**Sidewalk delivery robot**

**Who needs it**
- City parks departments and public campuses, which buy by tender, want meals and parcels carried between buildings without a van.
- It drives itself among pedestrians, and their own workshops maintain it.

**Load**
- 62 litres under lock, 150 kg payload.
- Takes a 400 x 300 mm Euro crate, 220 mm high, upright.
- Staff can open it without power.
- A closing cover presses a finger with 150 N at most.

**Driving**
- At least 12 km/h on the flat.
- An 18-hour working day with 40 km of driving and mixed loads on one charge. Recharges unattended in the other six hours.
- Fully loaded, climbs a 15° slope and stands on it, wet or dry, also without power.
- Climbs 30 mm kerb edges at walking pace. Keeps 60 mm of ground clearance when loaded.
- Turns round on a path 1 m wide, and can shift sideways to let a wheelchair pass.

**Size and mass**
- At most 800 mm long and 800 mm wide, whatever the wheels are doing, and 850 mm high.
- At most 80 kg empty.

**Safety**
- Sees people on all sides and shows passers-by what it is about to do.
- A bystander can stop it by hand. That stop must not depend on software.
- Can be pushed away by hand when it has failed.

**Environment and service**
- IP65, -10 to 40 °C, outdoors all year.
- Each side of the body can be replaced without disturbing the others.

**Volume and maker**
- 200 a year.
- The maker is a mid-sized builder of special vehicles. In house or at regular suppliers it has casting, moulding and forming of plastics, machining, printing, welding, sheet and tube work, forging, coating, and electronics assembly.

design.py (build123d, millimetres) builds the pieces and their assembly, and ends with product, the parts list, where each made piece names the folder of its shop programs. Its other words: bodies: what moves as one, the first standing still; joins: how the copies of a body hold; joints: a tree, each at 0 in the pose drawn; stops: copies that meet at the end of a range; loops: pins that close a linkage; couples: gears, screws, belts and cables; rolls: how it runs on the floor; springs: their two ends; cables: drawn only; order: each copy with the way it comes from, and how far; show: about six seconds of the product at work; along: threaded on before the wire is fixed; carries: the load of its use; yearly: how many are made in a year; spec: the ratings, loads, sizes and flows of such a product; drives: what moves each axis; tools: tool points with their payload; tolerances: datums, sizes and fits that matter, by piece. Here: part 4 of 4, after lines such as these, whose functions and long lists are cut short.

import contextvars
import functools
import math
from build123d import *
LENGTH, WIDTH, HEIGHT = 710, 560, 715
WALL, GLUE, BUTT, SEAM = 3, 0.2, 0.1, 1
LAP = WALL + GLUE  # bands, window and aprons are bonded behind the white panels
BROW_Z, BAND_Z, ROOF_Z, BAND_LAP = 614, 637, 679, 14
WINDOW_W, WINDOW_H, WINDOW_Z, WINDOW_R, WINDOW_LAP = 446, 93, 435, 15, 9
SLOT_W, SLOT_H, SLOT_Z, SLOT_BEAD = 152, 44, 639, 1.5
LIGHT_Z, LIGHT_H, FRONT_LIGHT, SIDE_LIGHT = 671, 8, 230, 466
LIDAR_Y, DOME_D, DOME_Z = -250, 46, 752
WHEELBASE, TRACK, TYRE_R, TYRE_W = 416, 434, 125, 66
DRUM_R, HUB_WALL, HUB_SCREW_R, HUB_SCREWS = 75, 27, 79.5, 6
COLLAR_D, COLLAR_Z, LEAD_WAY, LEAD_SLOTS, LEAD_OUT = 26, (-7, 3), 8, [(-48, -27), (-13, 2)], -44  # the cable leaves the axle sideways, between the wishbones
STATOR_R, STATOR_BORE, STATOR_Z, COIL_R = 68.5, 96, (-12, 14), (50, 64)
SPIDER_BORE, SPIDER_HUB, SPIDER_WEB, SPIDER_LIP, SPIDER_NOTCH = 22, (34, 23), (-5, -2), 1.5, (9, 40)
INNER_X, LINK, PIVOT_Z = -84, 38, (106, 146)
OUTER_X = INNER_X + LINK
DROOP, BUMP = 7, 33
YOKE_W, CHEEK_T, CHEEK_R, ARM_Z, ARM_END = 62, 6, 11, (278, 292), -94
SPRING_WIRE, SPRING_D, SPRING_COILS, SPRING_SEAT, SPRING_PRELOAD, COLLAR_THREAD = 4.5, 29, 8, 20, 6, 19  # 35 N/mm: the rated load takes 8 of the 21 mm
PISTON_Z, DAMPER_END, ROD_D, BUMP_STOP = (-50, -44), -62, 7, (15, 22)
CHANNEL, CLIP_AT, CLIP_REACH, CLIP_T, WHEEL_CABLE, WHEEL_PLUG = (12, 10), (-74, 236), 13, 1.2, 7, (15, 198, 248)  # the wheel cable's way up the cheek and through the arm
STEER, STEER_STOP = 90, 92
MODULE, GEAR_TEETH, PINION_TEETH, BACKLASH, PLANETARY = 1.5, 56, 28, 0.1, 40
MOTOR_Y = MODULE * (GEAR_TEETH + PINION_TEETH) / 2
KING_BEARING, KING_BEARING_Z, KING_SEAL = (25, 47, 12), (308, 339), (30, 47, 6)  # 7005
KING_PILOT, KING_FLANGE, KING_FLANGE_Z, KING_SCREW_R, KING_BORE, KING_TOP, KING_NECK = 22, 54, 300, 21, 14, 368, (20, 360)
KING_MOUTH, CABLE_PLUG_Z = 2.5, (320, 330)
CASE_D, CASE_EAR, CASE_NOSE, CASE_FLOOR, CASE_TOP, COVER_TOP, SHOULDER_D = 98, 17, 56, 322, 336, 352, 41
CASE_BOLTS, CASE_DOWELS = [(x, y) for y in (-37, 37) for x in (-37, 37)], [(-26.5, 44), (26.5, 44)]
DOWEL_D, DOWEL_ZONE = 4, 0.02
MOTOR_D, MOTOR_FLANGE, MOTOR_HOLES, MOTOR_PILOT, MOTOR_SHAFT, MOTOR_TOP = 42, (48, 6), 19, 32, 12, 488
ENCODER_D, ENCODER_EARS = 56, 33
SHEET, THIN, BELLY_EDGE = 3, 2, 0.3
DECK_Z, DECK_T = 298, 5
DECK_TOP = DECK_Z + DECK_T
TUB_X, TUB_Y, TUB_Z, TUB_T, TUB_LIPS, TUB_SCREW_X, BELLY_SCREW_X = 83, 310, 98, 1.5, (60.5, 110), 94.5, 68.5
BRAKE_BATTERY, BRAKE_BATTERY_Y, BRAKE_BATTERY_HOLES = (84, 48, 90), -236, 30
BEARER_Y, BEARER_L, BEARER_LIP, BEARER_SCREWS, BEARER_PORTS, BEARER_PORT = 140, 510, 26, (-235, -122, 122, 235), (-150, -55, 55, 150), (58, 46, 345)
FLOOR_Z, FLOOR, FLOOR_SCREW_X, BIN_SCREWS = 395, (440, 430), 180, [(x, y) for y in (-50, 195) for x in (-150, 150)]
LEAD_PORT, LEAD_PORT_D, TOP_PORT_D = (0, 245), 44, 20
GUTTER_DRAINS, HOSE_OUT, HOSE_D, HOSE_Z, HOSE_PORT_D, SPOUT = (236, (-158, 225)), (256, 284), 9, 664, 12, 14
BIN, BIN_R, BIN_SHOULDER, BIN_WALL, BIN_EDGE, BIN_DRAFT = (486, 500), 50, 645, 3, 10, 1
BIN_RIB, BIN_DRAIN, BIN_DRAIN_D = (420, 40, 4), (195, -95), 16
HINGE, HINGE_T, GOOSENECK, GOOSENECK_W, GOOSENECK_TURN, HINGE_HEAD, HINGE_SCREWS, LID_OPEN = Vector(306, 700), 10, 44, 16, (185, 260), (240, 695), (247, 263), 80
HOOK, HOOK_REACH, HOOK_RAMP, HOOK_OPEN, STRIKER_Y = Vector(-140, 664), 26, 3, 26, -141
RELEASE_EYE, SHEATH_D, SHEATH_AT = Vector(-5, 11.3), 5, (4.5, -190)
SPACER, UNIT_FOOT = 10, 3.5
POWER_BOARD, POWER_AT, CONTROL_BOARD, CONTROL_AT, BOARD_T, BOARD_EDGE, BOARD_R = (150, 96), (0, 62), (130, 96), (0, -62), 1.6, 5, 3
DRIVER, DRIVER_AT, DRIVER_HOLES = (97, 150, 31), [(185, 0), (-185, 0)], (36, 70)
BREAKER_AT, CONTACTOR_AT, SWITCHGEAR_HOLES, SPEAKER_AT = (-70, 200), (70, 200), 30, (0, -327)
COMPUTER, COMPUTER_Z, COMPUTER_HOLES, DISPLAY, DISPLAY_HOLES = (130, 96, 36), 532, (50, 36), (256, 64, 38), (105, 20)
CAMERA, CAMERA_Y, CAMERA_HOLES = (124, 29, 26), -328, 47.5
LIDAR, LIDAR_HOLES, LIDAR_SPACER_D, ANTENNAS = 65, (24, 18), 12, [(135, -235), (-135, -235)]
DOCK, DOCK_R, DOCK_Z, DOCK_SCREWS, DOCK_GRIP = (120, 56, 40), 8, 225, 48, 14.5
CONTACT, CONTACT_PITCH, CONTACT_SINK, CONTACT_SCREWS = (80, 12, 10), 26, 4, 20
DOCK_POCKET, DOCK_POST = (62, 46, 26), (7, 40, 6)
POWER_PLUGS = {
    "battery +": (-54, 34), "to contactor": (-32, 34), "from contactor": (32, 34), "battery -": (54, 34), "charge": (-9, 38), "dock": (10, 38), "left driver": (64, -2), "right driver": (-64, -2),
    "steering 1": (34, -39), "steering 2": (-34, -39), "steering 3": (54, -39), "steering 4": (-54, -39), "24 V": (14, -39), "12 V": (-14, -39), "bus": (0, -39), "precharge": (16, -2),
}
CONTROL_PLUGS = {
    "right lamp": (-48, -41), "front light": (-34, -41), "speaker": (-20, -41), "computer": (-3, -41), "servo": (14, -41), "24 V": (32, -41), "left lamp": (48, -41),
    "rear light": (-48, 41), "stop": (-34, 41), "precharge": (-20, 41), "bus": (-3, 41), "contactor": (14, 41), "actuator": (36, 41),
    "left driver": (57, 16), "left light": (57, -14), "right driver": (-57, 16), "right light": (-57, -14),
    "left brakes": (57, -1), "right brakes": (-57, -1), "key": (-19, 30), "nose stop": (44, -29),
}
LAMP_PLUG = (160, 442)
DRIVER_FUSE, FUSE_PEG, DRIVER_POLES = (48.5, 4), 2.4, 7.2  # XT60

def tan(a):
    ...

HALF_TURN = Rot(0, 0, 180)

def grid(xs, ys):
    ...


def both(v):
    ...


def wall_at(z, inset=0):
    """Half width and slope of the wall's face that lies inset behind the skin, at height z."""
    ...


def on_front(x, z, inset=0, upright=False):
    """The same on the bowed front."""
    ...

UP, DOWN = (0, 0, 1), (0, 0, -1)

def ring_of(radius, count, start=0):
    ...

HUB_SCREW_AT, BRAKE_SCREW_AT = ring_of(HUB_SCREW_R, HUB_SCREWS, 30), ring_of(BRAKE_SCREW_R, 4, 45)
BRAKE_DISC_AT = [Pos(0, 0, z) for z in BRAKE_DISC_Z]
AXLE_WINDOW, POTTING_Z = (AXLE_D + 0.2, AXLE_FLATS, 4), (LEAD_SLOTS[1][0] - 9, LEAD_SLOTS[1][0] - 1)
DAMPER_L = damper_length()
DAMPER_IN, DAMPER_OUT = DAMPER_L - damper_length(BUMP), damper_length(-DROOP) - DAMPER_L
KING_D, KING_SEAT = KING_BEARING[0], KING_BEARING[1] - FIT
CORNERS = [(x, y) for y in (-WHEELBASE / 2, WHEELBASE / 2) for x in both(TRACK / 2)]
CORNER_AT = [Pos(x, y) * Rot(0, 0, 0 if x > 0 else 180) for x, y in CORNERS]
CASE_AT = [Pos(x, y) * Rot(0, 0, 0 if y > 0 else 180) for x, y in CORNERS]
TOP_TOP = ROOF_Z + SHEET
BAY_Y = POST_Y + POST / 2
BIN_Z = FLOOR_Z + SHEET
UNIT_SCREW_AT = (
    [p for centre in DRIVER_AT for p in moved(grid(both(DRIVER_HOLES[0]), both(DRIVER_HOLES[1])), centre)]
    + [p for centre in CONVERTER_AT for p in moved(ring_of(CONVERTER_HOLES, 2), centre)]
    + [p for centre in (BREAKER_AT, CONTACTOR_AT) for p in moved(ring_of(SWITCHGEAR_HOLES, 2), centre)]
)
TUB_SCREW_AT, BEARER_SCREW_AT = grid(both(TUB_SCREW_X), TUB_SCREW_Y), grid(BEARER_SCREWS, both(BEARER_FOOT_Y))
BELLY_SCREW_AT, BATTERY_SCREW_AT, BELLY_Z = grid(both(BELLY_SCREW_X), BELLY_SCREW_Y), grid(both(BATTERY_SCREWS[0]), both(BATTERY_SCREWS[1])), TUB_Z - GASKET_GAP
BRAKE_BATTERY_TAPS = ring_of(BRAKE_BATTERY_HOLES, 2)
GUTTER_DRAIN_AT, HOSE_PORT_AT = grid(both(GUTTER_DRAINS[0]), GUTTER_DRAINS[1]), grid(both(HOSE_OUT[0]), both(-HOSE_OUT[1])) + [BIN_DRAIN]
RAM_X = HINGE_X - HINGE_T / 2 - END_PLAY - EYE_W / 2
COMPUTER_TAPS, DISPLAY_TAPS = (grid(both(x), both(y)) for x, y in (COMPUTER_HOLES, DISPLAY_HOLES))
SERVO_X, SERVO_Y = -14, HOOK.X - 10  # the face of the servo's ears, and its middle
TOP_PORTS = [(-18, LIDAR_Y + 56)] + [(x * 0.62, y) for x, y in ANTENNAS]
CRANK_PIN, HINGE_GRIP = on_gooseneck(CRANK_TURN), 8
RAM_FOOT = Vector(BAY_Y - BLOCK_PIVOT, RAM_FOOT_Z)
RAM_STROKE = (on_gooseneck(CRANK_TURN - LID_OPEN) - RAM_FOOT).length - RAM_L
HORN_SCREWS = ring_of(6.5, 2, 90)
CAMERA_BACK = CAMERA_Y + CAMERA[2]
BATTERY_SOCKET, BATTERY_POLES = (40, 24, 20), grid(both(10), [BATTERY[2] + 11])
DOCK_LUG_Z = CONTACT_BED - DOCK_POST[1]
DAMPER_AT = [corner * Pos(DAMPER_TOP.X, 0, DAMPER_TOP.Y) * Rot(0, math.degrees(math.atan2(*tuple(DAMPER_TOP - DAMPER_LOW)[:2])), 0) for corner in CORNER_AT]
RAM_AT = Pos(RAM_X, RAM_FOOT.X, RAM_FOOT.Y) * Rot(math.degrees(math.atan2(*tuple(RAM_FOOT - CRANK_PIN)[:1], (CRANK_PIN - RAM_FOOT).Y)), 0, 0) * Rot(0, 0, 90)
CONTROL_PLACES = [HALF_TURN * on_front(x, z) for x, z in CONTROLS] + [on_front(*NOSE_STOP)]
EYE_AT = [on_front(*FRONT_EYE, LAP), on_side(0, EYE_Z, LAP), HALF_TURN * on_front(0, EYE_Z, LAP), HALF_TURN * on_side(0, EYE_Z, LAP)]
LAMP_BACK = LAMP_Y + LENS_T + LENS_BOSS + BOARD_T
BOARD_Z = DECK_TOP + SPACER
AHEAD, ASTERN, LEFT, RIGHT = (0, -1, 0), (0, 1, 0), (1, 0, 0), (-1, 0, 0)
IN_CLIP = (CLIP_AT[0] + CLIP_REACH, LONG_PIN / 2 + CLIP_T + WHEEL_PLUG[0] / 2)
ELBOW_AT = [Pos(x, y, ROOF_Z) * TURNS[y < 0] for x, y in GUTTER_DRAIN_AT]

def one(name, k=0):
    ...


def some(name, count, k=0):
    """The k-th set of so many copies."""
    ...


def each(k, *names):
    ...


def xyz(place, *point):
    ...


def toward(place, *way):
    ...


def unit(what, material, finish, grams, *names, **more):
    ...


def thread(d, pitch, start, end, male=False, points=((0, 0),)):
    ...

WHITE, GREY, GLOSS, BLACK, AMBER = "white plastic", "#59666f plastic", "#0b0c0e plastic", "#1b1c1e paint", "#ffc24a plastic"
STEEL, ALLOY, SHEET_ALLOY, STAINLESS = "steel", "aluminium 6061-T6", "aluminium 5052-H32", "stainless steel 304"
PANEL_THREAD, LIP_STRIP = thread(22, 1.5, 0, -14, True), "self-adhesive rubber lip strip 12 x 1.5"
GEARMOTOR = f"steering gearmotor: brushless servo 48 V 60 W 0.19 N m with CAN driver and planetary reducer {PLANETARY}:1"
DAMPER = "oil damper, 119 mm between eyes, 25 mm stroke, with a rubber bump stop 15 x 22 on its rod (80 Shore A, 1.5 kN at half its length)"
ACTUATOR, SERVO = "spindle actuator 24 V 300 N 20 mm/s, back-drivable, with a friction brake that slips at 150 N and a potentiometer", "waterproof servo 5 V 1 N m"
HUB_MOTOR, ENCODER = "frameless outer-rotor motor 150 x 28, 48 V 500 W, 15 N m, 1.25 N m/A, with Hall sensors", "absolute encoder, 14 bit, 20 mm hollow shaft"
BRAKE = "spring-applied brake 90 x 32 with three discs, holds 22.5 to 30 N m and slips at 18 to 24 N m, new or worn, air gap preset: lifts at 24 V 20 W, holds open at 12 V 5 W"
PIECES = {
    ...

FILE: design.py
    **unit("shim ring 17.2 x 21 x 0.9, picked in steps of 0.1 for an end float of 0.05 to 0.15", "spring steel", STEEL, 0.8, "Bearing shim"),
    **unit("inner ring IR 20 x 25 x 17, hardened, ground and plated", STEEL, STEEL, 24, "Axle spacer"),
    **unit("panel nut M22 x 1.5", "PA6", "black plastic", 2, "Panel nut", threads=thread(22, 1.5, 0, 5)),
    **unit("brass spacer, male and female, M4 x 40, tinned", "brass C360", "nickel", 14, "Dock post", threads=thread(4, 0.7, 0, DOCK_POST[2], True) + thread(4, 0.7, -DOCK_POST[1], 10 - DOCK_POST[1])),
    **unit("parallel key DIN 6885 A 6 x 6 x 18", STEEL, STEEL, 5, "Axle key"),
    **unit("parallel key DIN 6885 A 8 x 7 x 14", STEEL, STEEL, 5, "Kingpin key"),
    **unit("sealed ball bearing 6903 with C3 play, 17 x 30 x 7", STEEL, STEEL, 9, "Outboard bearing inner", "Outboard bearing outer"),
    **unit("angular contact ball bearing 7005, 25 x 47 x 12", STEEL, STEEL, 40, "Kingpin bearing inner", "Kingpin bearing outer"),
    **unit("shaft seal 25 x 35 x 5", "rubber NBR", "black rubber", 4, "Axle seal"),
    **unit("shaft seal 30 x 47 x 6", "rubber NBR", "black rubber", 9, "Kingpin seal"),
    **unit("flanged polymer bush 8 x 10 x 10", "acetal (POM)", "#2a2a2a plastic", 0.6, "Bush"),
    **unit("polymer bush 6 x 8 x 10", "acetal (POM)", "#2a2a2a plastic", 0.3, "Hinge bush"),
    **unit("nylon P-clip, 15 mm", "PA6", "black plastic", 1.2, "Cable clip"),
    **unit("steel clamp for a 5 mm Bowden sheath", STEEL, "zinc steel", 4, "Sheath clamp"),
    **unit("keyed hybrid plug and socket, 15 mm, IP67: 3 contacts of 25 A and 12 small ones", "PA6", "black plastic", 22, "Wheel plug"),
    **unit("keyed battery plug, two poles of 120 A and two pilot contacts", "PA6", "black plastic", 45, "Battery plug"),
    **unit("flanged drain elbow for a hose 6 x 9", "ABS", "black plastic", 1.6, "Drain elbow"),
    **unit("drain grommet for a 16 mm hole, with stopper and hose spout", "rubber EPDM", "black rubber", 2.5, "Bin drain"),
    **unit("drain grommet for a 10 mm hole, with a one-way flap", "rubber EPDM", "black rubber", 1, "Deck drain", "Belly drain"),
    **unit("grommet for a 12 mm hole", "rubber EPDM", "black rubber", 1, "Hose grommet"),
    **unit("nylon spacer 3.2 x 6 x 10", "PA6", "white plastic", 0.3, "Spacer"),
    **unit("aluminium spacer 3.2 x 12 x 10", "aluminium", "aluminium", 2.8, "Lidar spacer"),  # with thermal paste, it leads the lidar's heat into the top frame
    **unit("grommet for a 44 mm hole", "rubber EPDM", "black rubber", 7, "Deck grommet"),
    **unit("grommet for a 20 mm hole", "rubber EPDM", "black rubber", 2, "Top grommet"),
    **unit("edge grommet strip for 2 mm sheet", "rubber EPDM", "black rubber", 2.4, "Edge grommet"),
    **unit("rubber cable bush 7 x 8, potted in", "rubber EPDM", "black rubber", 0.2, "Axle sleeve"),
    **unit("split rubber cable plug 7 x 13", "rubber EPDM", "black rubber", 1.2, "Cable plug"),
    **unit("nylon cable bush 13 x 14", "PA6", "white plastic", 1.9, "Kingpin sleeve"),
    **unit("self-adhesive foam tape 5 x 4", "foam", "black rubber", 8, "Deck seal"),
    **unit("self-adhesive foam ring 46 x 62 x 4.5", "foam", "black rubber", 1, "Lidar seal"),
    **unit("push-on edge seal for a 3 mm wall, with a bulb of EPDM sponge 10 x 9.5, 20 N a metre at 2.5 mm of squeeze", "foam", "black rubber", 110, "Lid seal"),
    **unit("acrylic foam bonding tape 12 x 2", "foam", "#8a8d90 rubber", 26, "Lid tape"),  # it shears as the lid grows and shrinks on its frame
    **unit("self-adhesive closed-cell sponge strip 5 x 6", "foam", "black rubber", 10, "Rain dam"),
    **unit("self-adhesive rubber angle 12 x 7 x 1.5", "rubber EPDM", "black rubber", 50, "Neck flashing"),
    **unit(LIP_STRIP, "rubber EPDM", "#b9bcbe rubber", 8, "Seam strip", "Mirrored seam strip", "Side lip strip"),
    **unit(LIP_STRIP, "rubber EPDM", "#b9bcbe rubber", 26, "Front lip strip"),
    **unit(LIP_STRIP, "rubber EPDM", "#b9bcbe rubber", 13, "Rear lip strip"),
    **unit("cellular tyre 10 x 2.5", "rubber NR", "#1d2124 rubber", 850, "Tyre"),
    **unit(HUB_MOTOR, STEEL, "copper", 1250, "Wheel stator"),
    **unit(HUB_MOTOR, STEEL, STEEL, 500, "Wheel rotor"),
    **unit(BRAKE, STEEL, STEEL, 820, "Brake magnet", threads=thread(4, 0.7, SPIDER_WEB[1], SPIDER_WEB[1] + 9, points=BRAKE_SCREW_AT)),
    **unit(BRAKE, "phenolic laminate", "#4a4038 plastic", 15, "Brake disc"),
    **unit("magnetic encoder read head, 4096 pulses", "PBT-GF30", "black plastic", 6, "Wheel encoder head"),
    **unit("magnetic encoder ring 52 x 60", STEEL, STEEL, 20, "Wheel encoder ring"),
    **unit(GEARMOTOR, STEEL, BLACK, 700, "Steering motor"),
    **unit(GEARMOTOR, STEEL, STEEL, 55, "Steering shaft"),
    **unit(ENCODER, "PBT-GF30", "black plastic", 35, "Steering encoder"),
    **unit(ENCODER, STEEL, STEEL, 15, "Steering encoder ring"),
    **unit(DAMPER, STEEL, BLACK, 55, "Damper body", threads=thread(COLLAR_THREAD, 1, -12, -26, True)),
    **unit(DAMPER, STEEL, STEEL, 45, "Damper rod"),
    **unit(DAMPER, "rubber NBR", "black rubber", 3.6, "Bump stop"),
    **unit("preload collar M19 x 1", "aluminium", BLACK, 6, "Spring collar", threads=thread(COLLAR_THREAD, 1, 0, 4)),
    **unit(ACTUATOR, "aluminium", "aluminium", 190, "Lid actuator"),
    **unit(ACTUATOR, STEEL, "stainless steel", 45, "Actuator ram"),
    **unit(SERVO, "PA6", "black plastic", 32, "Latch servo"),
    **unit(SERVO, "aluminium", "aluminium", 3, "Servo horn", threads=thread(3, 0.5, 0, -3.5, points=HORN_SCREWS)),
    **unit("lithium battery 48 V 40 Ah in a case with four blind M6 mounts, with socket, protection board (80 A, 120 A for 10 s), thermistor, switch input and a 100 W film that warms the cells to 5 degrees before they take a charge", "aluminium", "#2c5aa0 paint", 10000, "Battery", threads=thread(6, 1, 0, 10, points=BATTERY_SCREW_AT)),
    **unit("lithium iron phosphate battery 25.6 V 1.5 Ah, with socket, protection board and a charger that runs on 24 V and stays off below 0 degrees", "ABS", "black plastic", 500, "Brake battery", threads=thread(4, 0.7, 0, 9, points=BRAKE_BATTERY_TAPS)),
    **unit("circuit breaker 60 V 100 A", "PBT-GF30", "black plastic", 120, "Breaker"),
    **unit("contactor 60 V 100 A, coil 24 V 3 W", "PBT-GF30", "black plastic", 180, "Contactor"),
    **unit("twin-channel hub motor driver 48 V, 15 A and 30 A peak a channel, supply limited to 40 A, CAN, safe torque off input", "aluminium", BLACK, 420, "Wheel driver"),
    **unit("DC converter 48 V to 24 V 8 A", "aluminium", "aluminium", 290, "Converter 24 V"),
    **unit("DC converter 48 V to 12 V 8 A", "aluminium", "aluminium", 270, "Converter 12 V"),
    **unit("waterproof speaker 24 V 5 W with voice module", "ABS", "black plastic", 55, "Speaker"),
    **unit("passively cooled computer 12 V 25 W with Wi-Fi, 5G, satellite receiver and inertial unit", "aluminium", BLACK, 560, "Computer", threads=thread(4, 0.7, 0, 9, points=COMPUTER_TAPS)),
    **unit("LED matrix display 256 x 64 mm, 12 V 8 W", "ABS", "black plastic", 240, "Display", threads=thread(4, 0.7, 0, 9, points=DISPLAY_TAPS)),
    **unit("stereo depth camera, USB 5 V 3 W", "aluminium", GLOSS, 115, "Depth camera", threads=thread(4, 0.7, 0, 7, points=ring_of(CAMERA_HOLES, 2))),
    **unit("camera module 8 MP, USB 5 V 1 W", "ABS", "#2b3036 plastic", 8, "Camera"),
    **unit("3D lidar, 360 degrees, 70 m, 12 V 7 W", "aluminium", "#0f2630 plastic", 265, "Lidar", threads=thread(3, 0.5, TOP_TOP + SPACER, TOP_TOP + SPACER + 9, points=grid(both(LIDAR_HOLES[0]), both(LIDAR_HOLES[1])))),
    **unit("satellite antenna, self-adhesive", "ABS", "black plastic", 70, "Satellite antenna"),
    **unit("5G and Wi-Fi antenna, self-adhesive", "ABS", "black plastic", 35, "Radio antenna"),
    **unit("LED light strip 8 x 3, amber, 24 V 2 W", "PC", AMBER, 7, "Front light"),
    **unit("LED light strip 8 x 3, red, 24 V 2 W", "PC", "#d8261c plastic", 7, "Rear light"),
    **unit("LED light strip 8 x 3, amber, 24 V 4 W", "PC", AMBER, 14, "Side light"),
    **unit("latching emergency stop button, 22 mm, two channels of 24 V 6 A, IP65, with socket", "PA6", "#d8261c plastic", 45, "Stop button", threads=PANEL_THREAD),
    **unit("key switch push-off-run that springs back from push to off, four poles of 24 V 6 A, 22 mm, IP65, with socket", "zinc", "chrome", 45, "Key switch", threads=PANEL_THREAD),
    **unit("charge socket 60 V 15 A with cap, 22 mm, IP67", "PA6", "black plastic", 25, "Charge socket", threads=PANEL_THREAD),
    **unit("key lock that pulls a Bowden wire 8 mm, 22 mm, IP65", "zinc", "chrome", 60, "Release lock", threads=PANEL_THREAD),
}

SIDES = ["front left", "front right", "rear left", "rear right"]
LID_COPIES = each(0, "Lid", "Lid frame", "Lid tape", "Striker", "Crank screw", "Crank nut") + some("Hinge arm", 2) + some("Hinge bush", 2) + some("Lid screw", 4) + some("Striker screw", 2) + some("Latch nut", 2)
BODIES = {"body": [one("Deck")], "lid": LID_COPIES, "actuator": [one("Lid actuator")], "ram": [one("Actuator ram")], "hook": each(0, "Hook", "Servo horn") + some("Hook screw", 2)}
JOINTS, LOOPS, COUPLES, STOPS, SPRINGS, DRIVES, JOINS, ORDER = [], [], [], [], [], [], [], []


def put(names, way=None, travel=30, **more):
    step = {"put": [names] if isinstance(names, str) else names, **more}
    return step if way is None else {**step, "from": list(way), "travel": travel}


def group(name, *steps):
    ORDER.append({"group": name, "steps": list(steps)})


def join(how, *pairs):
    JOINS.extend([a, b, how] for a, b in pairs)


def hinge(name, on, moves, point, axis, **more):
    JOINTS.append({"name": name, "type": "hinge", "on": on, "moves": moves, "at": list(point), "axis": list(axis), **more})


for k, (side, corner, case, damper) in enumerate(zip(SIDES, CORNER_AT, CASE_AT, DAMPER_AT)):
    out, inboard, fore, aft, pivot = toward(corner, 1, 0, 0), toward(corner, -1, 0, 0), toward(corner, 0, -1, 0), toward(corner, 0, 1, 0), toward(corner, 0, -1, 0)
    yoke, pinion, lower, upper, carrier, wheel, tube_, rod = (f"{side} {name}" for name in ("yoke", "pinion", "lower wishbone", "upper wishbone", "carrier", "wheel", "damper", "rod"))
    bones, cheeks, king_inner, king_outer = some("Wishbone", 2, k), some("Cheek", 2, k), some("Kingpin bearing inner", 2, k), some("Kingpin bearing outer", 2, k)
    bushes, short_pins, long_pins = [some("Bush", 4, 2 * k + n) for n in range(2)], some("Carrier pin", 2, k), some("Yoke pin", 3, k)
    cheek_screws, short_screws, long_screws = some("Cheek screw", 10, k), some("Carrier pin screw", 4, k), some("Yoke pin screw", 6, k)
    brake_discs = some("Brake disc", len(BRAKE_DISC_AT), k)

    def my(*names):
        return each(k, *names)

    BODIES |= {
        yoke: my("Yoke arm", "Yoke web", "Cable clip", "Wheel plug", "Clip screw", "Kingpin", "Kingpin sleeve", "Cable plug", "Kingpin key", "Lock nut", "Steering gear", "Stop pin", "Steering encoder ring") + cheeks + cheek_screws + long_pins + long_screws + king_inner + some("Yoke screw", 4, k),
        pinion: my("Pinion", "Steering shaft"),
        lower: bones[:1] + bushes[0],
        upper: bones[1:] + bushes[1],
        carrier: my("Carrier", "Damper pin", "Axle", "Axle sleeve", "Axle key", "Axle spacer", "Torque plate", "Axle washer", "Axle screw", "Stator spider", "Wheel stator", "Brake magnet", "Wheel encoder head")
        + my("Inboard bearing inner", "Outboard bearing inner", "Bearing shim") + some("Brake screw", 4, k) + short_pins + short_screws,
        wheel: my("Hub shell", "Tyre", "Hub cover", "Hub ring", "Axle seal", "Inboard bearing outer", "Outboard bearing outer", "Wheel rotor", "Wheel encoder ring", "Wheel cover", "Wheel cover screw", "Centre cap")
        + some("Hub screw", HUB_SCREWS, k) + brake_discs,
        tube_: my("Damper body") + some("Spring collar", 2, k),
        rod: my("Damper rod", "Bump stop"),
    }
    hinge(f"{side} steering", "body", yoke, xyz(corner, 0, 0, CASE_FLOOR), UP, range=[-STEER, STEER])
    hinge(pinion, "body", pinion, xyz(case, 0, MOTOR_Y, CASE_TOP), UP)
    hinge(f"{side} suspension", yoke, lower, xyz(corner, INNER_X, 0, PIVOT_Z[0]), pivot, range=[-DROOP, BUMP], holds_by="load")
    hinge(upper, yoke, upper, xyz(corner, INNER_X, 0, PIVOT_Z[1]), pivot, range=[-DROOP, BUMP])
    hinge(carrier, lower, carrier, xyz(corner, OUTER_X, 0, PIVOT_Z[0]), pivot, range=[-BUMP, DROOP])
    hinge(tube_, yoke, tube_, xyz(damper, 0, 0, 0), pivot)
    JOINTS.append({"name": rod, "type": "slide", "on": tube_, "moves": rod, "at": xyz(damper, 0, 0, sum(PISTON_Z) / 2), "axis": toward(damper, 0, 0, 1), "range": [-DAMPER_OUT, DAMPER_IN]})
    hinge(wheel, carrier, wheel, xyz(corner, 0, 0, TYRE_R), LEFT)
    LOOPS += [{"between": [upper, carrier], "at": xyz(corner, OUTER_X, 0, PIVOT_Z[1]), "axis": pivot}, {"between": [rod, carrier], "at": xyz(damper, 0, 0, -DAMPER_L), "axis": pivot}]
    COUPLES.append({"follows": pinion, "drive": f"{side} steering", "ratio": -GEAR_TEETH / PINION_TEETH, "between": my("Pinion", "Steering gear")})
    STOPS += [{"joint": f"{side} suspension", "at": end, "between": my("Damper rod", "Damper body")} for end in (-DROOP, BUMP)]  # the bump stop cushions the last 10 mm
    SPRINGS.append({"copy": one("Spring", k), "from": [tube_, xyz(damper, 0, 0, -SPRING_SEAT)], "to": [rod, xyz(damper, 0, 0, SPRING_SEAT - DAMPER_L)]})
    DRIVES += [
        {"joint": f"{side} steering", "by": my("Steering motor", "Steering shaft"), "rated": 12, "peak": 30, "speed": 180, "brake": False},
        {"joint": wheel, "by": my("Wheel stator", "Wheel rotor"), "rated": 15, "peak": 30, "speed": 1910, "brake": True},
    ]
    join("press", my("Tyre", "Hub shell"), my("Inboard bearing outer", "Hub cover"), my("Outboard bearing outer", "Hub shell"))
    join("press", my("Axle seal", "Hub cover"), my("Stator spider", "Axle"), my("Damper pin", "Carrier"), my("Bump stop", "Damper rod"))
    join("press", my("Kingpin seal", "Steering case"), my("Stop pin", "Steering gear"), my("Cable plug", "Kingpin sleeve"))
    join("snap", my("Centre cap", "Wheel cover"))
    join("clamp", my("Cable clip", "Wheel plug"))
    join("press", *[(bush_, bone) for bone, four in zip(bones, bushes) for bush_ in four], *[(pin, one("Carrier", k)) for pin in short_pins], *[(pin, one("Steering case", k)) for pin in some("Case dowel", 2, k)])
    join("press", *zip(king_outer, my("Steering case", "Steering cover")), (king_inner[0], one("Kingpin", k)))
    join("glue", my("Wheel rotor", "Hub shell"), my("Wheel encoder ring", "Hub cover"), my("Wheel encoder head", "Stator spider"), my("Axle sleeve", "Axle"), my("Kingpin sleeve", "Kingpin"))
    join("glue", my("Wheel stator", "Stator spider"), my("Pinion", "Steering shaft"), my("Steering encoder ring", "Kingpin"))  # retaining compound

    group(f"{side} gear", put(my("Steering gear")), put(my("Stop pin"), DOWN, 20))
    group(
        f"{side} cover", put(my("Steering cover")), put([king_inner[1], king_outer[1]], UP, 20), put(my("Steering motor", "Steering shaft"), UP, 40),
        put(some("Motor screw", 4, k), UP, 140), put(my("Pinion"), DOWN, 20),
    )
    group(
        f"{side} steering", put(my("Steering case")), put(some("Case dowel", 2, k), UP, 20), put([king_inner[0], king_outer[0]], DOWN), put(my("Kingpin seal"), DOWN, 15), put(my("Kingpin"), DOWN, 80),
        put(my("Kingpin key"), path=[toward(case, 8, 0, 0), [0, 0, 50]]), put(f"@{side} gear", UP, 60), put(f"@{side} cover", UP, 60),
        put(my("Lock nut"), UP), put(my("Steering encoder", "Steering encoder ring"), UP), put(some("Encoder screw", 2, k), UP), put(my("Kingpin sleeve"), UP, 90), put(my("Cable plug"), UP, 55),
    )
    for n, bone in enumerate(bones):
        group(f"{side} wishbone {n + 1}", put(bone), put(bushes[n][:2], fore, 15), put(bushes[n][2:], aft, 15))
    group(
        f"{side} strut", put(my("Damper body", "Damper rod", "Bump stop")), put(my("Spring"), toward(damper, 0, 0, 1), 110),
        *[put(collar, toward(damper, 0, 0, 1)) for collar in some("Spring collar", 2, k)],
    )
    group(
        f"{side} links", put(my("Carrier")), put([f"@{side} wishbone 1"], inboard, 40), put([f"@{side} wishbone 2"], inboard, 50), put(short_pins, fore, 70), put(short_screws[:2], fore, 15), put(short_screws[2:], aft, 15),
        put(f"@{side} strut", UP), put(my("Damper pin"), fore, 55),
    )
    group(
        f"{side} yoke", put(my("Yoke arm")), put(f"@{side} links", inboard, 100), put(long_pins, fore, 80), put(cheeks[0], fore, 15), put(my("Yoke web"), aft, 70), put(cheeks[1], aft, 15),
        put(cheek_screws[:5] + long_screws[:3], fore, 20), put(cheek_screws[5:] + long_screws[3:], aft, 20), put(my("Cable clip"), aft, 15), put(my("Wheel plug"), UP, 100), put(my("Clip screw"), aft, 25),
    )
    group(
        f"{side} shell", put(my("Hub shell")), put(my("Outboard bearing inner", "Outboard bearing outer"), inboard, 65), put(my("Wheel rotor"), inboard, 50), put(my("Tyre"), inboard, 70),
    )
    group(
        f"{side} back", put(my("Hub cover")), put(my("Inboard bearing inner", "Inboard bearing outer"), out, 20), put(my("Axle seal"), inboard, 15), put(my("Wheel encoder ring"), out, 15),
        put(my("Hub ring"), in_place="opened"),  # stretched over the spigot
    )
    group(
        f"{side} stator", put(my("Stator spider")), put(my("Wheel stator"), inboard, 40), put(my("Brake magnet") + brake_discs, out, 40), put(some("Brake screw", 4, k), inboard),
        put(my("Wheel encoder head"), inboard),
    )
    # The single cores lie out through the axle's open end while the cover goes on; then they are drawn out of the side slot, sleeved, potted and given their plug.
    group(
        f"{side} hub", put(my("Axle")), put(my("Axle key"), DOWN, 15), put(f"@{side} stator", out, 60), put(f"@{side} back", inboard, 70), put(my("Axle spacer"), inboard, 50), put(my("Axle sleeve"), inboard, 65),
        put(my("Bearing shim"), out, 15), put(f"@{side} shell", out, 110), put(some("Hub screw", HUB_SCREWS, k), inboard, 45),
        put(my("Wheel cover"), out, 20), put(my("Wheel cover screw"), out, 20), put(my("Centre cap"), out, 15),
    )

hinge("lid", "body", "lid", (0, HINGE.X, HINGE.Y), RIGHT, range=[0, LID_OPEN], after={"latch": HOOK_OPEN})
hinge("actuator foot", "body", "actuator", (RAM_X, RAM_FOOT.X, RAM_FOOT.Y), RIGHT)
JOINTS.append({"name": "ram", "type": "slide", "on": "actuator", "moves": "ram", "at": xyz(RAM_AT, 0, 0, 110), "axis": toward(RAM_AT, 0, 0, 1), "range": [0, RAM_STROKE]})
hinge("latch", "body", "hook", (0, HOOK.X, HOOK.Y), LEFT, range=[0, HOOK_OPEN])
LOOPS.append({"between": ["ram", "lid"], "at": [RAM_X, CRANK_PIN.X, CRANK_PIN.Y], "axis": list(RIGHT)})
DRIVES += [
    {"joint": "lid", "by": each(0, "Lid actuator", "Actuator ram"), "rated": 8.5, "peak": 8.5, "speed": 28, "brake": True},
    {"joint": "latch", "by": each(0, "Latch servo", "Servo horn"), "rated": 0.5, "peak": 1, "speed": 300, "brake": False},
]

# The covers are bonded with methacrylate adhesive, the tub is TIG welded.
# Silicone beds the tub, dock block, steering cases, speaker and depth camera, seals the axles' slots and spacers, and lies under the screws that pass the hubs, the belly, the bin and the rain channel; it isn't drawn
join("weld", *[(wall, end) for wall in some("Tub wall", 2) for end in each(0, "Tub front", "Tub rear")])
join("press", *[(one("Belly nut", n), one("Tub wall", n % 2)) for n in range(len(BELLY_SCREW_AT))], *[(one("Floor nut", n), one("Bearer", 1 - n // 2)) for n in range(4)], *[(nut, one("Cargo floor")) for nut in some("Bin nut", 4)])
join("press", *[(nut, one("Top frame")) for nut in some("Frame nut", 3)], *[(nut, one("Striker")) for nut in some("Latch nut", 2)], *zip(some("Hinge bush", 2), some("Hinge arm", 2)))
join("press", *[(nut, one("Servo bracket")) for nut in some("Latch nut", 2, 1) + some("Bracket nut", 2)])
join("press", each(0, "Lid seal", "Bin"), each(0, "Battery plug", "Battery"))
join("glue", *[(piece, one("Top frame")) for piece in each(0, "Rain dam", "Neck flashing") + some("Drain elbow", 4)])
join("glue", each(0, "Lid", "Lid tape"), each(0, "Lid tape", "Lid frame"), each(0, "Satellite antenna", "Top frame"), each(0, "Radio antenna", "Top frame"), each(0, "Deck seal", "Deck"))
join("glue", each(0, "Display window", "Front panel"), each(0, "Left lens", "Display window"), each(0, "Right lens", "Display window"), each(0, "Camera bezel", "Front band"))
join("glue", each(0, "Lidar seal", "Lidar"), each(0, "Front lip strip", "Roof"), *[(cleat_, one("Roof")) for cleat_ in some("Roof cleat", 4)])
join("glue", each(0, "Rear roof", "Rear band"), each(0, "Rear lip strip", "Rear roof"), *[(cleat_, one("Rear roof")) for cleat_ in some("Roof cleat", 2, 2)])
for cleat_, nut in zip(some("Lower cleat", 8) + some("Upper cleat", 4) + some("Nose stay", 2) + some("Roof cleat", 2), some("Cleat nut", 16)):
    join("press", (nut, cleat_))
    group(cleat_.replace("-", " "), put(cleat_), put(nut, UP if cleat_.startswith(("Lower", "Roof")) else DOWN, 35))


def with_nuts(cleats):
    return ["@" + cleat_.replace("-", " ") for cleat_ in cleats]


WALLS = [
    ("nose", AHEAD, *each(0, "Front panel", "Front apron", "Front band", "Front light"), some("Nose stay", 2)),
    ("left side", LEFT, *each(0, "Side panel", "Arch rim", "Side band", "Side light"), some("Upper cleat", 2)),
    ("tail", ASTERN, *each(0, "Rear panel", "Rear apron", "Rear band", "Rear light"), []),
    ("right side", RIGHT, *each(1, "Side panel", "Arch rim", "Side band", "Side light"), some("Upper cleat", 2, 1)),
]
for name in ("Left", "Right"):
    group(f"{name} lamp", put(one(f"{name} lens")), put(one(f"{name} lamp board"), ASTERN, 15), put(some("Lamp screw", 2, name == "Right"), ASTERN, 15))
group("camera", put(one("Camera bezel")), put(one("Depth camera"), AHEAD, 45), put(some("Camera screw", 2), ASTERN, 15))
group("roof", put(one("Roof")), put(with_nuts(some("Roof cleat", 2)) + some("Roof cleat", 2, 1), DOWN, 40), put(one("Front lip strip"), in_place="wound"))  # strips are laid on from the roll
for k, (name, way, panel, skirt, band, light, uppers) in enumerate(WALLS):
    back, lowers = [-v for v in way], some("Lower cleat", 2, k)
    steps = [put(panel), put(skirt, back, 130), put(band, back, 130), put(light, toward(EYE_AT[k], 0, 0, 1) if k % 2 else way, 20), put(one("Camera", k), toward(EYE_AT[k], 0, 0, -1), 20)]
    steps += [put(cleat_, back, 110) for cleat_ in with_nuts(lowers + uppers)]
    join("glue", (skirt, panel), (band, panel), (light, band), (one("Camera", k), band), *[(cleat_, panel) for cleat_ in lowers], *[(cleat_, band) for cleat_ in uppers])
    if name == "nose":
        steps += [put(one("Display window"), back, 120), put("@Left lamp", back, 110), put("@Right lamp", back, 110), put("@camera", way, 70)]
        steps += [put(one("Stop button", 1), toward(CONTROL_PLACES[4], 0, 0, 1), 45), put(one("Panel nut", 4), toward(CONTROL_PLACES[4], 0, 0, -1), 40)]
    elif name == "tail":
        for control, nut, place in zip(each(0, "Stop button", "Key switch", "Charge socket", "Release lock"), some("Panel nut", 4), CONTROL_PLACES):
            steps += [put(control, toward(place, 0, 0, 1), 45), put(nut, toward(place, 0, 0, -1), 40)]
        steps += [put(one("Rear roof"), UP, 45), put(some("Roof cleat", 2, 2), back, 70), put(one("Rear lip strip"), in_place="wound")]  # laid on from the roll
    else:
        steps += [put(one("Side strip", k // 2), way, 10), put(one("Roof rail", k // 2), UP, 15), put(one("Side lip strip", k // 2), back, 30)]
        join("glue", (one("Side strip", k // 2), panel), (one("Roof rail", k // 2), band), each(k // 2, "Side lip strip", "Roof rail"))
    if name in ("nose", "tail"):
        steps.append(put(each(k // 2, "Seam strip", "Mirrored seam strip"), back, 30))
        join("glue", *[(strip_, panel) for strip_ in each(k // 2, "Seam strip", "Mirrored seam strip")])
    group(name, *steps)

group(
    "dock", put(one("Dock block")), put(some("Dock contact", 2), ASTERN, 15), put(some("Contact screw", 4), AHEAD, 50), put(some("Dock post", 2), AHEAD, 50),
    put(some("Lug washer", 2), AHEAD, 15), put(some("Lug screw", 2), AHEAD, 15),
)
group("tub", put(one("Tub wall")), put(each(0, "Tub front", "Tub rear"), RIGHT, 40), put(one("Tub wall", 1), RIGHT, 40), put(some("Belly nut", len(BELLY_SCREW_AT)), UP, 210), put("@dock", ASTERN, 20), put(some("Dock screw", 2), path=[[0, -25, 0], [0, 0, 90]]))
group(
    "belly", put(one("Belly plate")), put(some("Belly drain", 2), DOWN, 15), put(one("Belly gasket"), UP), put(some("Belly washer", len(BELLY_SCREW_AT)), UP),
    put(one("Battery"), UP), put(some("Battery screw", 4), DOWN, 15), put(one("Battery plug"), path=[[0, -20, 0], [0, 0, 30]]),
    put(one("Brake battery"), UP), put(some("Brake battery screw", 2), DOWN, 15),
)
for k in range(2):
    group(f"bearer {k + 1}", put(one("Bearer", k)), put(some("Floor nut", 2, 1 - k), DOWN, 100), *[put(lining, in_place="wound") for lining in some("Edge grommet", 4, k)])  # the strip is pushed onto the edge
group("floor", put(one("Cargo floor")), put(some("Bin nut", 4), DOWN, 10))
group("front bay", put(one("Front plate")), put(one("Computer"), ASTERN), put(some("Computer screw", 4), AHEAD, 15), put(one("Display"), AHEAD), put(some("Computer screw", 4, 1), ASTERN, 50))
group(
    "rear bay", put(one("Rear plate")), put(one("Pivot block", 2), AHEAD), put(some("Block screw", 2, 2), ASTERN, 15), put(one("Block bolt", 2), AHEAD, 40), put(one("Block nut"), ASTERN, 15),
    put(each(0, "Lid actuator", "Actuator ram"), AHEAD), put(one("Hinge screw", 2), LEFT, 60),
)
group(
    "latch", put(one("Servo bracket")), put(some("Latch nut", 2, 1), RIGHT), put(some("Bracket nut", 2), DOWN, 35), put(each(0, "Latch servo", "Servo horn"), LEFT, 40), put(some("Servo screw", 2), LEFT, 20),
)
group(
    "top", put(one("Top frame")), put(some("Frame nut", 2), DOWN, 10), put(some("Top grommet", 3), UP, 15), put(some("Pivot block", 2), UP), put(some("Block screw", 4), DOWN, 15), put("@latch", DOWN, 40),
    put(some("Bracket screw", 2), UP), put(some("Lidar spacer", 4), UP), put(one("Lidar"), UP), put(some("Lidar screw", 4), DOWN, 45), put(each(0, "Satellite antenna", "Radio antenna", "Lidar seal"), UP),
    put(one("Frame nut", 2), UP), put(one("Sheath clamp"), DOWN, 40), put(one("Sheath screw"), DOWN, 45), put(some("Drain elbow", 4), DOWN, 40), put(one("Rain dam"), UP, 80),
)
group("striker", put(one("Striker")), put(some("Latch nut", 2), DOWN, 25))
group("lid frame", put(one("Lid frame")), put(some("Hinge arm", 2), DOWN), put(some("Hinge bush", 2), LEFT, 15), put(some("Lid screw", 4), UP, 15), put("@striker", DOWN, 70), put(some("Striker screw", 2), UP, 15))
ORDER += [
    put(one("Deck")),
    *[put(f"@{side} steering", UP, 60) for side in SIDES], put(some("Case bolt", 16), DOWN, 60),
    put(some("Post", 4) + some("Floor pillar", 2), UP, 200), put(some("Post foot screw", 6), DOWN), put([one("Deck grommet"), *some("Hose grommet", 5)], UP, 15), put(some("Deck drain", 4), DOWN, 15), put(one("Deck seal"), in_place="wound"),
    put(one("Speaker"), DOWN), put(some("Unit screw", 2, len(UNIT_SCREW_AT) // 2), DOWN, 40),
    *[put(f"@{side} yoke", DOWN, 210) for side in SIDES], put(some("Yoke screw", 16), DOWN, 210),
    *[put(f"@{side} hub", toward(corner, 1, 0, 0), 130) for side, corner in zip(SIDES, CORNER_AT)],
    *[put(one(name, k), path=[toward(corner, -8, 0, 0), [0, 0, -70]]) for name in ("Torque plate", "Axle washer") for k, corner in enumerate(CORNER_AT)],
    *[put(one("Axle screw", k), toward(corner, -1, 0, 0), 60) for k, corner in enumerate(CORNER_AT)],  # screw and key pass between the wishbones; for service the wheel is steered across
    put("@tub", DOWN, 310), put(some("Tub washer", len(TUB_SCREW_AT)), DOWN, 310), put(some("Tub screw", len(TUB_SCREW_AT)), DOWN, 310),
    put("@belly", DOWN, 170), put(some("Belly screw", len(BELLY_SCREW_AT)), DOWN, 15),
    put("@bearer 1", UP, 400), put("@bearer 2", UP, 400), put(some("Bearer screw", 8), UP, 400),
    put(some("Wheel driver", 2) + each(0, "Converter 24 V", "Converter 12 V", "Breaker", "Contactor"), UP, 400), put(some("Unit screw", len(UNIT_SCREW_AT)), UP, 400),
    put(some("Spacer", 8), UP, 400), put(each(0, "Power board", "Controller board"), UP, 400), put(some("Board screw", 8), UP, 400),
    put("@front bay", AHEAD, 100), put(some("Plate screw", 4), AHEAD, 60), put("@rear bay", ASTERN, 100), put(some("Plate screw", 4, 1), ASTERN, 60),
    put("@floor", UP, 300), put(some("Floor screw", 4) + some("Post head screw", 2, 1), UP, 300), put(one("Bin"), UP, 300), put(some("Bin screw", 4) + [one("Bin drain")], UP, 320),
    put("@top", UP, 70), put(some("Post head screw", 2) + some("Block bolt", 2), UP, 80), put(one("Neck flashing"), UP, 80), put(one("Lid seal"), UP, 70),
    put("@lid frame", UP, 110), put(one("Hinge screw"), path=[[-28, 0, 0], [0, 50, 0]]), put(one("Hinge screw", 1), path=[[28, 0, 0], [0, 50, 0]]),
    put(one("Crank screw"), path=[[-32, 0, 0], [0, 80, 0]]), put(one("Crank nut"), path=[[30, 0, 0], [0, 80, 0]]),
    put(one("Hook"), path=[[0, -16, 0], [0, 0, 110]]), put(some("Hook screw", 2), LEFT, 280), put("@roof", UP, 90), put(some("Roof screw", 2), path=[[0, 0, -12], [0, -60, 0]]),
    *[put(f"@{name}", way, 240) for name, way, *_ in WALLS[::2] + WALLS[1::2]], put(some("Lower cleat screw", 8), DOWN, 20), put(some("Upper cleat screw", 6) + some("Stay screw", 2), UP, 80),
    put(one("Lid tape"), UP, 50), put(one("Lid"), UP, 70),  # bonded last, to even gaps; for service it comes off with its frame and arms
]


def cable(d, finish, *route, bend=3.05):
    """route: corners, each rounded to a radius of bend diameters; a body's name puts the corners after it on that body."""
    on, corners = "body", []
    for item in route:
        if isinstance(item, str):
            on = item
        else:
            corners.append((on, Vector(*item)))
    ways = [(b - a).normalized() for (_, a), (_, b) in zip(corners, corners[1:])]
    through = [(*corners[0], ways[0])]
    for (on, corner), before, after in zip(corners[1:], ways, ways[1:]):
        cut_short = bend * d * tan(before.get_angle(after) / 2)
        if (corner - before * cut_short - through[-1][1]).dot(before) > 1:
            through.append((on, corner - before * cut_short, before))
        if cut_short > 0.5:
            through.append((on, corner + after * cut_short, after))
    if (corners[-1][1] - through[-1][1]).dot(ways[-1]) > 1:
        through.append((*corners[-1], ways[-1]))
    return {"d": d, "finish": finish, "through": [[on, [round(v, 2) for v in point], [round(v, 3) for v in way]] for on, point, way in through]}


def plug(board, name, run):
    """A lead's start on a board's plug, and its first corner at the height where it runs."""
    (x, y), (u, v) = (POWER_AT, POWER_PLUGS[name]) if board == "power" else (CONTROL_AT, CONTROL_PLUGS[name])
    stud = board == "power" and name.endswith(("+", "-", "contactor"))
    return (x + u, y + v, BOARD_Z + BOARD_T + (11 if stud else 6)), (x + u, y + v, run)


def port(x, end, z):
    """Straight through a bearer's port, toward the nose (-1) or the tail (1)."""
    return (x, end * (BEARER_Y - 14), z), (x, end * (BEARER_Y + 18), z)


def riser(x, end, low, high):
    """Up a bay, between the bin and the posts."""
    return (x, end * BAY_RUN, low), (x, end * BAY_RUN, high)


def slack(start, end, turn):
    """A service loop between two corners, which turns at this height: its wall is drawn off, then unplugged."""
    return start, (*start[:2], turn), (*end[:2], turn), end


BAY_RUN, LOOP_Y, STUD_Z, ARM_RUN, TWIST_Z = 268, 311, DECK_TOP + 48, ARM_Z[0] + 3.6, FLOOR_Z - 11

RED, JACKET, SIGNAL, HOSE = "#b3201a rubber", "black rubber", "#5a5f66 rubber", "#d5d8da rubber"
COMPUTER_TOP, COMPUTER_Y = COMPUTER_Z + COMPUTER[1] / 2, COMPUTER[2] / 2 - BAY_Y
POLE_Z, SHEATH_Z = BELLY_Z + BATTERY_POLES[0][1], HOOK.Y + RELEASE_EYE.Y


def pack_lead(s):
    """From the battery's plug to the deck's port, with slack to lower the pack and unplug it."""
    x = s * BATTERY_POLES[0][0]
    return [(*point, POLE_Z) for point in ((x, -BATTERY_SOCKET[1]), (x, -50), (s * 62, -50), (s * 62, 160), (x, 200), (x, LEAD_PORT[1]))]


# Supply rails
#   48 V battery, 80 A and 120 A for 10 s: pack > plug > 16 mm2 > breaker 100 A > power board. All loads together take 61 A, at their peaks 103 A. The key switch turns the pack on.
#   Charging, 10 A: socket and dock strips join the power board through diodes and a 15 A fuse.
#   48 V drive bus: contactor > power board > a 40 A fuse and 6 mm2 to each wheel driver, 5 A to each steering servo; 47 ohms on that board and a relay on the controller precharge it.
#   24 V 8 A converter > controller board: lamps, light strips, speaker, and its own 5 V and 3.3 V.
#   SAFE: 24 V > both stop buttons in series > the four brake coils.
#   RUN: SAFE > key switch at "run" > coils of contactor and precharge relay, the drivers' torque enable, the lid's bridge and the switch in the latch servo's 5 V.
#   12 V 8 A converter > computer: lidar, display and, by USB, the cameras.
# Loads
#   Wheel motors (12 A; at peak torque their drivers take 20 A a wheel at most), Hall sensors and encoders: one hybrid cable each, by a plug on the yoke and through the kingpin to that side's driver.
#   Steering servos (1.6 A, 4 A peak): supply and CAN in one cable from the power board; each reads its kingpin's encoder.
#   Stop buttons: one channel of each breaks SAFE, which shuts the brakes and cuts every drive, whatever the firmware or the bus does; the other is read by the controller.
#   Key switch held at "push": RUN is off and the brake coils are grounded, so the robot rolls by hand. Its fourth pole joins the brake battery to SAFE ahead of the stop buttons; diodes part it from the 24 V supply.
#   Lid actuator and its potentiometer: bridge and analogue input on the controller. Resistors limit it to 1.5 A up and 0.64 A down, 75 N at a seam; stalled, it reopens. Latch servo: 5 V and pulse from the controller.
CABLES = [
    cable(8, RED, *pack_lead(-1), (-10, LEAD_PORT[1], STUD_Z), (BREAKER_AT[0] + 15, 203, STUD_Z)),
    cable(8, JACKET, *plug("power", "battery -", STUD_Z), (40, 156, STUD_Z), (10, 190, STUD_Z), (10, LEAD_PORT[1], STUD_Z), *pack_lead(1)[::-1]),
    cable(8, RED, *plug("power", "battery +", STUD_Z), (-66, 150, STUD_Z), (BREAKER_AT[0] - 12, 196, STUD_Z)),
    cable(8, RED, *plug("power", "to contactor", 361), (20, 112, 361), (50, 126, 361), (56, 165, STUD_Z), (CONTACTOR_AT[0] - 12, 196, STUD_Z)),
    cable(8, RED, *plug("power", "from contactor", STUD_Z), (66, 122, STUD_Z), (72, 156, STUD_Z), (CONTACTOR_AT[0] + 12, 196, STUD_Z)),
    cable(
        5, JACKET, *plug("power", "charge", 341), *port(-36, 1, 341), (-24, 185, 341), (-24, 235, 366), (-76, BAY_RUN, 366), *slack((-76, BAY_RUN, 500), (-112, BAY_RUN, 530), 620),
        (-150, BAY_RUN, 530), xyz(CONTROL_PLACES[2], 0, 0, -54), xyz(CONTROL_PLACES[2], 0, 0, -34),
    ),
    *[cable(3.5, colour, *plug("power", "dock", 332 + n), *port(34, 1, 332 + n), (0, 200, 332 + n), (0, 234 + 2 * n, 332 + n), (0, 234 + 2 * n, z), (0, TUB_Y + DOCK_LUG_Z - 2.7, z))
      for n, colour, z in ((4, RED, DOCK_Z + CONTACT_PITCH / 2), (0, JACKET, DOCK_Z - CONTACT_PITCH / 2))],
    cable(3, SIGNAL, *plug("control", "bus", 340), *plug("power", "bus", 340)[::-1]),
    cable(3, SIGNAL, *plug("control", "contactor", 366), (76, 100, 366), *port(76, 1, 334), (76, 178, 334)),
    cable(4, JACKET, *plug("power", "24 V", 346), *port(40, -1, 346), (44, -168, 334)),
    cable(4, JACKET, *plug("power", "12 V", 346), *port(-40, -1, 346), (-44, -168, 334)),
    cable(4, JACKET, *plug("control", "24 V", 336), *port(62, -1, 332), (66, -168, 326)),
    cable(4, JACKET, (-70, -242, 322), *riser(-48, -1, 322, COMPUTER_Z - COMPUTER[1] / 2)),
    cable(3, SIGNAL, *plug("control", "computer", 354), *port(-34, -1, 354), *riser(-20, -1, 354, COMPUTER_Z - COMPUTER[1] / 2)),
    cable(3, SIGNAL, *plug("control", "speaker", 360), *port(-46, -1, 360), (0, -215, 360), (*SPEAKER_AT, 330), (*SPEAKER_AT, DECK_Z)),
    cable(3, SIGNAL, (20, COMPUTER_Y, COMPUTER_Z - COMPUTER[1] / 2), (20, COMPUTER_Y, WINDOW_Z), (20, -BAY_Y - SHEET, WINDOW_Z)),
    cable(5, JACKET, (-18, -264, COMPUTER_TOP), (-18, -264, 656), (*TOP_PORTS[0], 656), (*TOP_PORTS[0], 703), (TOP_PORTS[0][0], LIDAR_Y + LIDAR / 2, 703)),
    cable(
        4, SIGNAL, (28, COMPUTER_Y, COMPUTER_TOP), (28, COMPUTER_Y, 604), *slack((28, -LOOP_Y, 604), (0, -LOOP_Y, 604), 490),
        (0, COMPUTER_Y, 604), (0, COMPUTER_Y, SLOT_Z), (0, CAMERA_BACK, SLOT_Z),
    ),
    cable(3, SIGNAL, (52, COMPUTER_Y, COMPUTER_TOP), (52, COMPUTER_Y, 604), *slack((66, -LOOP_Y, 604), (88, -LOOP_Y, 596), 490), xyz(EYE_AT[0], 0, 0, -42), xyz(EYE_AT[0], 0, 0, -12.2)),
    cable(
        3, SIGNAL, (-30, -266, COMPUTER_TOP), (-30, -266, 668), (-227, -120, 668), (-227, 205, 668), (-190, 252, 668), (-150, 252, 650), (-110, 256, 644), (-42, 275, 640),
        *slack((-42, LOOP_Y, 640), (-21, LOOP_Y, 615), 520), xyz(EYE_AT[2], 0, 0, -42), xyz(EYE_AT[2], 0, 0, -12.2),
    ),
    cable(3, SIGNAL, *plug("control", "servo", 360), *port(48, -1, 360), *riser(78, -1, 360, HOOK.Y), (-26, -215, HOOK.Y), (-26, SERVO_Y - 18, HOOK.Y)),
    cable(3, SIGNAL, *plug("control", "front light", 352), *port(-62, -1, 352), *riser(-90, -1, 352, 620), *slack((-90, -LOOP_Y, 620), (-68, -LOOP_Y, LIGHT_Z), 500), xyz(on_front(-68, LIGHT_Z, LAP + WALL), 0, 0, 0)),
    cable(
        3, SIGNAL, *plug("control", "rear light", 362), *port(-74, 1, 362), *riser(-60, 1, 362, 620), *slack((-60, LOOP_Y, 620), (-82, LOOP_Y, LIGHT_Z), 500),
        xyz(HALF_TURN * on_front(82, LIGHT_Z, LAP + WALL), 0, 0, 0),
    ),
    *[cable(4, JACKET, *plug("control", name, 372), (s * 100, 60, 372), *port(s * 128, 1, 358), (s * 132, 260, 358), *slack((s * 140, 260, 560), (s * 166, 260, 586), 655), xyz(place, 0, 0, -34))
      for name, s, place in zip(("stop", "key"), both(1), CONTROL_PLACES)],
    cable(3, SIGNAL, *plug("control", "precharge", 334), *plug("power", "precharge", 334)[::-1]),
    cable(4, JACKET, *plug("control", "nose stop", 358), *port(62, -1, 358), (93, -276, 358), *slack((93, -276, 560), (158, -276, 557), 640), xyz(CONTROL_PLACES[4], 0, 0, -34)),
    # From the brake battery through the deck's window to a plug under the controller board
    cable(3, JACKET, (20, BRAKE_BATTERY_Y, BELLY_Z + BRAKE_BATTERY[2]), (20, BRAKE_BATTERY_Y, 270), (20, -85, 270), (20, -85, BOARD_Z)),
    cable(
        3, SIGNAL, *[(x, y, POLE_Z) for x, y in ((0, -BATTERY_SOCKET[1]), (0, -60), (-72, -60), (-72, 215), (0, 258))], (0, 258, 330), (-70, 262, 345), (-152, 274, 345),
        *slack((-152, 274, 560), (-172, 274, 586), 655), xyz(CONTROL_PLACES[1], 5, 0, -34),
    ),
    cable(4, JACKET, *plug("control", "actuator", 378), (84, 70, 378), *port(68, 1, 362), *riser(62, 1, 364, 545), "actuator", xyz(RAM_AT, 0, 13, 45)),
    # The release lock's Bowden sheath, and its wire to the hook
    cable(SHEATH_D, JACKET, xyz(CONTROL_PLACES[3], -9.5, 0, -28), (200, 310, 646), (229, 215, 650), (229, -105, 650), (150, -240, 650), (SHEATH_AT[0], -240, SHEATH_Z), (SHEATH_AT[0], SHEATH_AT[1] + 8, SHEATH_Z), bend=8),
    cable(1.2, "stainless steel", (SHEATH_AT[0], SHEATH_AT[1] + 8, SHEATH_Z), "hook", (SHEET + 0.6, HOOK.X + RELEASE_EYE.X, SHEATH_Z)),
    # Hoses from the rain channel and the bin to the wheel wells
    *[cable(HOSE_D, HOSE, xyz(elbow, 0, SPOUT, HOSE_Z - ROOF_Z), (elbow.position.X, math.copysign(274, y), HOSE_Z), (x, y, 480), (x, y, DECK_Z - 2)) for elbow, (x, y) in zip(ELBOW_AT, HOSE_PORT_AT)],
    cable(HOSE_D, HOSE, (*BIN_DRAIN, BIN_Z - SPOUT), (*BIN_DRAIN, DECK_Z - 2)),
]
for s, hand in ((1, "left"), (-1, "right")):
    face, antenna, hole = s * (DRIVER_AT[0][0] - DRIVER[0] / 2), ANTENNAS[s < 0], TOP_PORTS[1 + (s < 0)]
    supply = (*plug("power", f"{hand} driver", 352), (s * 100, 50, 352), (s * 116, 45, 320), (face, 45, 320))
    CABLES += [
        *[cable(4.5, colour, *[(x, y + pole, z) for x, y, z in supply]) for colour, pole in zip((RED, JACKET), both(DRIVER_POLES / 2))],
        cable(3, SIGNAL, *plug("control", f"{hand} driver", 338), (s * 100, -45, 320), (face, -45, 320)),
        *[cable(3, RED, *plug("control", f"{hand} brakes", 342), (s * 150, end * 50, 342), (s * 164, end * 84, 326)) for end in both(1)],
        cable(
            4, JACKET, *plug("control", f"{hand} lamp", 342), *port(s * 76, -1, 342), (s * 126, -262, 360), *slack((s * 126, -262, 420), (s * LAMP_PLUG[0], -262, LAMP_PLUG[1]), 540),
            (s * LAMP_PLUG[0], LAMP_BACK + 5, LAMP_PLUG[1]),
        ),
        cable(
            3, SIGNAL, *plug("control", f"{hand} light", 356), *port(s * 128, -1, 356), *riser(s * 108, -1, 356, 660), *slack((s * 180, -262, 660), (s * 204, -262, LIGHT_Z), 545),
            (s * 215, -205, LIGHT_Z), (s * wall_at(LIGHT_Z, LAP + WALL)[0], -205, LIGHT_Z),
        ),
        cable(
            3, SIGNAL, (s * 42, -266, COMPUTER_TOP), (s * 42, -266, 658), (s * 232, -135, 658), *slack((s * 251, -70, 658), (s * 251, -44, 658), 540),
            (s * 229, -22, 656), (s * 229, 0, 656), xyz(EYE_AT[2 - s], 0, 0, -12.2),
        ),
        cable(3, JACKET, (s * 58, -266, COMPUTER_TOP), (s * 58, -266, 660), (*hole, 660), (*hole, TOP_TOP + 8), (antenna[0] - s * 30, antenna[1], TOP_TOP + 8)),
    ]
for k, (side, corner, case, (x, y)) in enumerate(zip(SIDES, CORNER_AT, CASE_AT, CORNERS)):
    s, end, motor, web = (1 if x > 0 else -1), (1 if y > 0 else -1), xyz(case, 0, MOTOR_Y, MOTOR_TOP), sum(SPIDER_WEB) / 2
    CABLES += [
        *[cable(2.2, RED, f"{side} carrier", *[xyz(corner, u, v, TYRE_R + w) for u, v in ((POTTING_Z[1], 0), (web, 0), (web, SPIDER_NOTCH[1] - 3), (STATOR_Z[0] - 2.5, 44), (STATOR_Z[0] - 2.5, COIL_R[0]))]) for w in (-2.3, 0, 2.3)],
        cable(
            WHEEL_CABLE, JACKET, f"{side} carrier", *[xyz(corner, *p) for p in ((POTTING_Z[1], 0, TYRE_R), (LEAD_OUT, 0, TYRE_R), (LEAD_OUT, 80, TYRE_R))],
            f"{side} yoke", xyz(corner, *IN_CLIP, 188), xyz(corner, *IN_CLIP, WHEEL_PLUG[1]),
        ),
        # Torsion cable: from the plug in the kingpin to the driver, half a metre lies free in a loop and takes the steering's twist.
        cable(
            WHEEL_CABLE, JACKET, f"{side} yoke", *[xyz(corner, *p) for p in ((*IN_CLIP, WHEEL_PLUG[2]), (*IN_CLIP, ARM_RUN), (0, IN_CLIP[1], ARM_RUN), (0, -4, ARM_RUN), (0, 0, CABLE_PLUG_Z[0] + 2))],
            "body", (x, y, TWIST_Z), (s * 24, end * 232, TWIST_Z), (s * 24, end * 184, TWIST_Z), (s * 160, end * 184, TWIST_Z - 14), (s * 160, end * 150, 348),
            (s * 164, end * 105, 322), (s * 164, end * (DRIVER[1] / 2 - 11), 322),
        ),
        cable(5, JACKET, *plug("power", f"steering {k + 1}", 362 + 3 * end), (s * 112, end * 85, 356), *port(s * 142, end, 348), (s * 150, end * 215, 360), *riser(s * 176, end, 366, 510), (motor[0], motor[1], 510), motor),
        cable(3, SIGNAL, (x, y + end * (ENCODER_D / 2 - 6), KING_TOP), (x, y + end * (ENCODER_D / 2 - 6), 381), (x + s * 32, y + end * 48, 381), (x + s * 36, motor[1], 430), (x + s * 36, motor[1], 475), (x + s * MOTOR_D / 2, motor[1], 475)),
    ]

SPIN = round(math.degrees(math.atan2(WHEELBASE, TRACK)), 1)


def steered(*angles):
    return {f"{side} steering": angle for side, angle in zip(SIDES, angles)}


def dowelled(seat_z, holes_z):
    """Datums: the joint face and the bearing's seat. The dowel holes are reamed in the set-up that bores that seat, and gauged from it."""
    return {
        "general": "ISO 2768-mK", "datums": [[0, 1 - CASE_D / 2, CASE_TOP], [KING_SEAT / 2, 0, seat_z]],
        "features": [{"at": [x, y, holes_z], "size": "H7", "position": DOWEL_ZONE} for x, y in CASE_DOWELS],
    }


product = {
    "name": "Sidewalk delivery robot",
    "yearly": 200,
    "pieces": PIECES,
    "bodies": BODIES,
    "joins": JOINS,
    "joints": JOINTS,
    "stops": STOPS,
    "loops": LOOPS,
    "couples": COUPLES,
    "springs": SPRINGS,
    "rolls": {"along": list(AHEAD), "wheels": [[f"{side} wheel", one("Tyre", k)] for k, side in enumerate(SIDES)]},
    "drives": DRIVES,
    "tools": [{"on": one("Bin"), "at": [0, 0, BIN_Z + BIN_WALL], "payload_kg": 150}],
    "carries": [{"on": [one("Cargo floor")], "newtons": 1470}],
    "tolerances": {"Steering case": dowelled(KING_BEARING_Z[0] + 6, CASE_TOP - 5), "Steering cover": dowelled(KING_BEARING_Z[1] + 6, CASE_TOP + 3)},
    "cables": CABLES,
    "order": ORDER,
    "show": [
        {"move": {"roll": 200, "front left suspension": 24}, "seconds": 0.5, "steady": True},
        {"move": {"roll": 400, "front left suspension": 0, "rear left suspension": 24}, "seconds": 0.5, "steady": True},
        {"move": {"roll": 600, "rear left suspension": 0}, "seconds": 0.5, "steady": True},
        {"move": steered(-SPIN, SPIN, SPIN, -SPIN), "seconds": 0.6},
        {"move": steered(STEER, STEER, STEER, STEER), "seconds": 0.7},
        {"move": steered(0, 0, 0, 0), "seconds": 0.6},
        {"move": {"latch": HOOK_OPEN}, "light": True, "seconds": 0.3},
        {"move": {"lid": LID_OPEN}, "seconds": 1.3},
        {"move": {"lid": 0}, "seconds": 1},
        {"move": {"latch": 0}, "seconds": 0.3},
    ],
    "spec": {"size": [WIDTH, LENGTH + 10, DOME_Z], "grams": 71000, "volts": 48, "watts": 80, "ip": 65, "run_hours": 18},
}
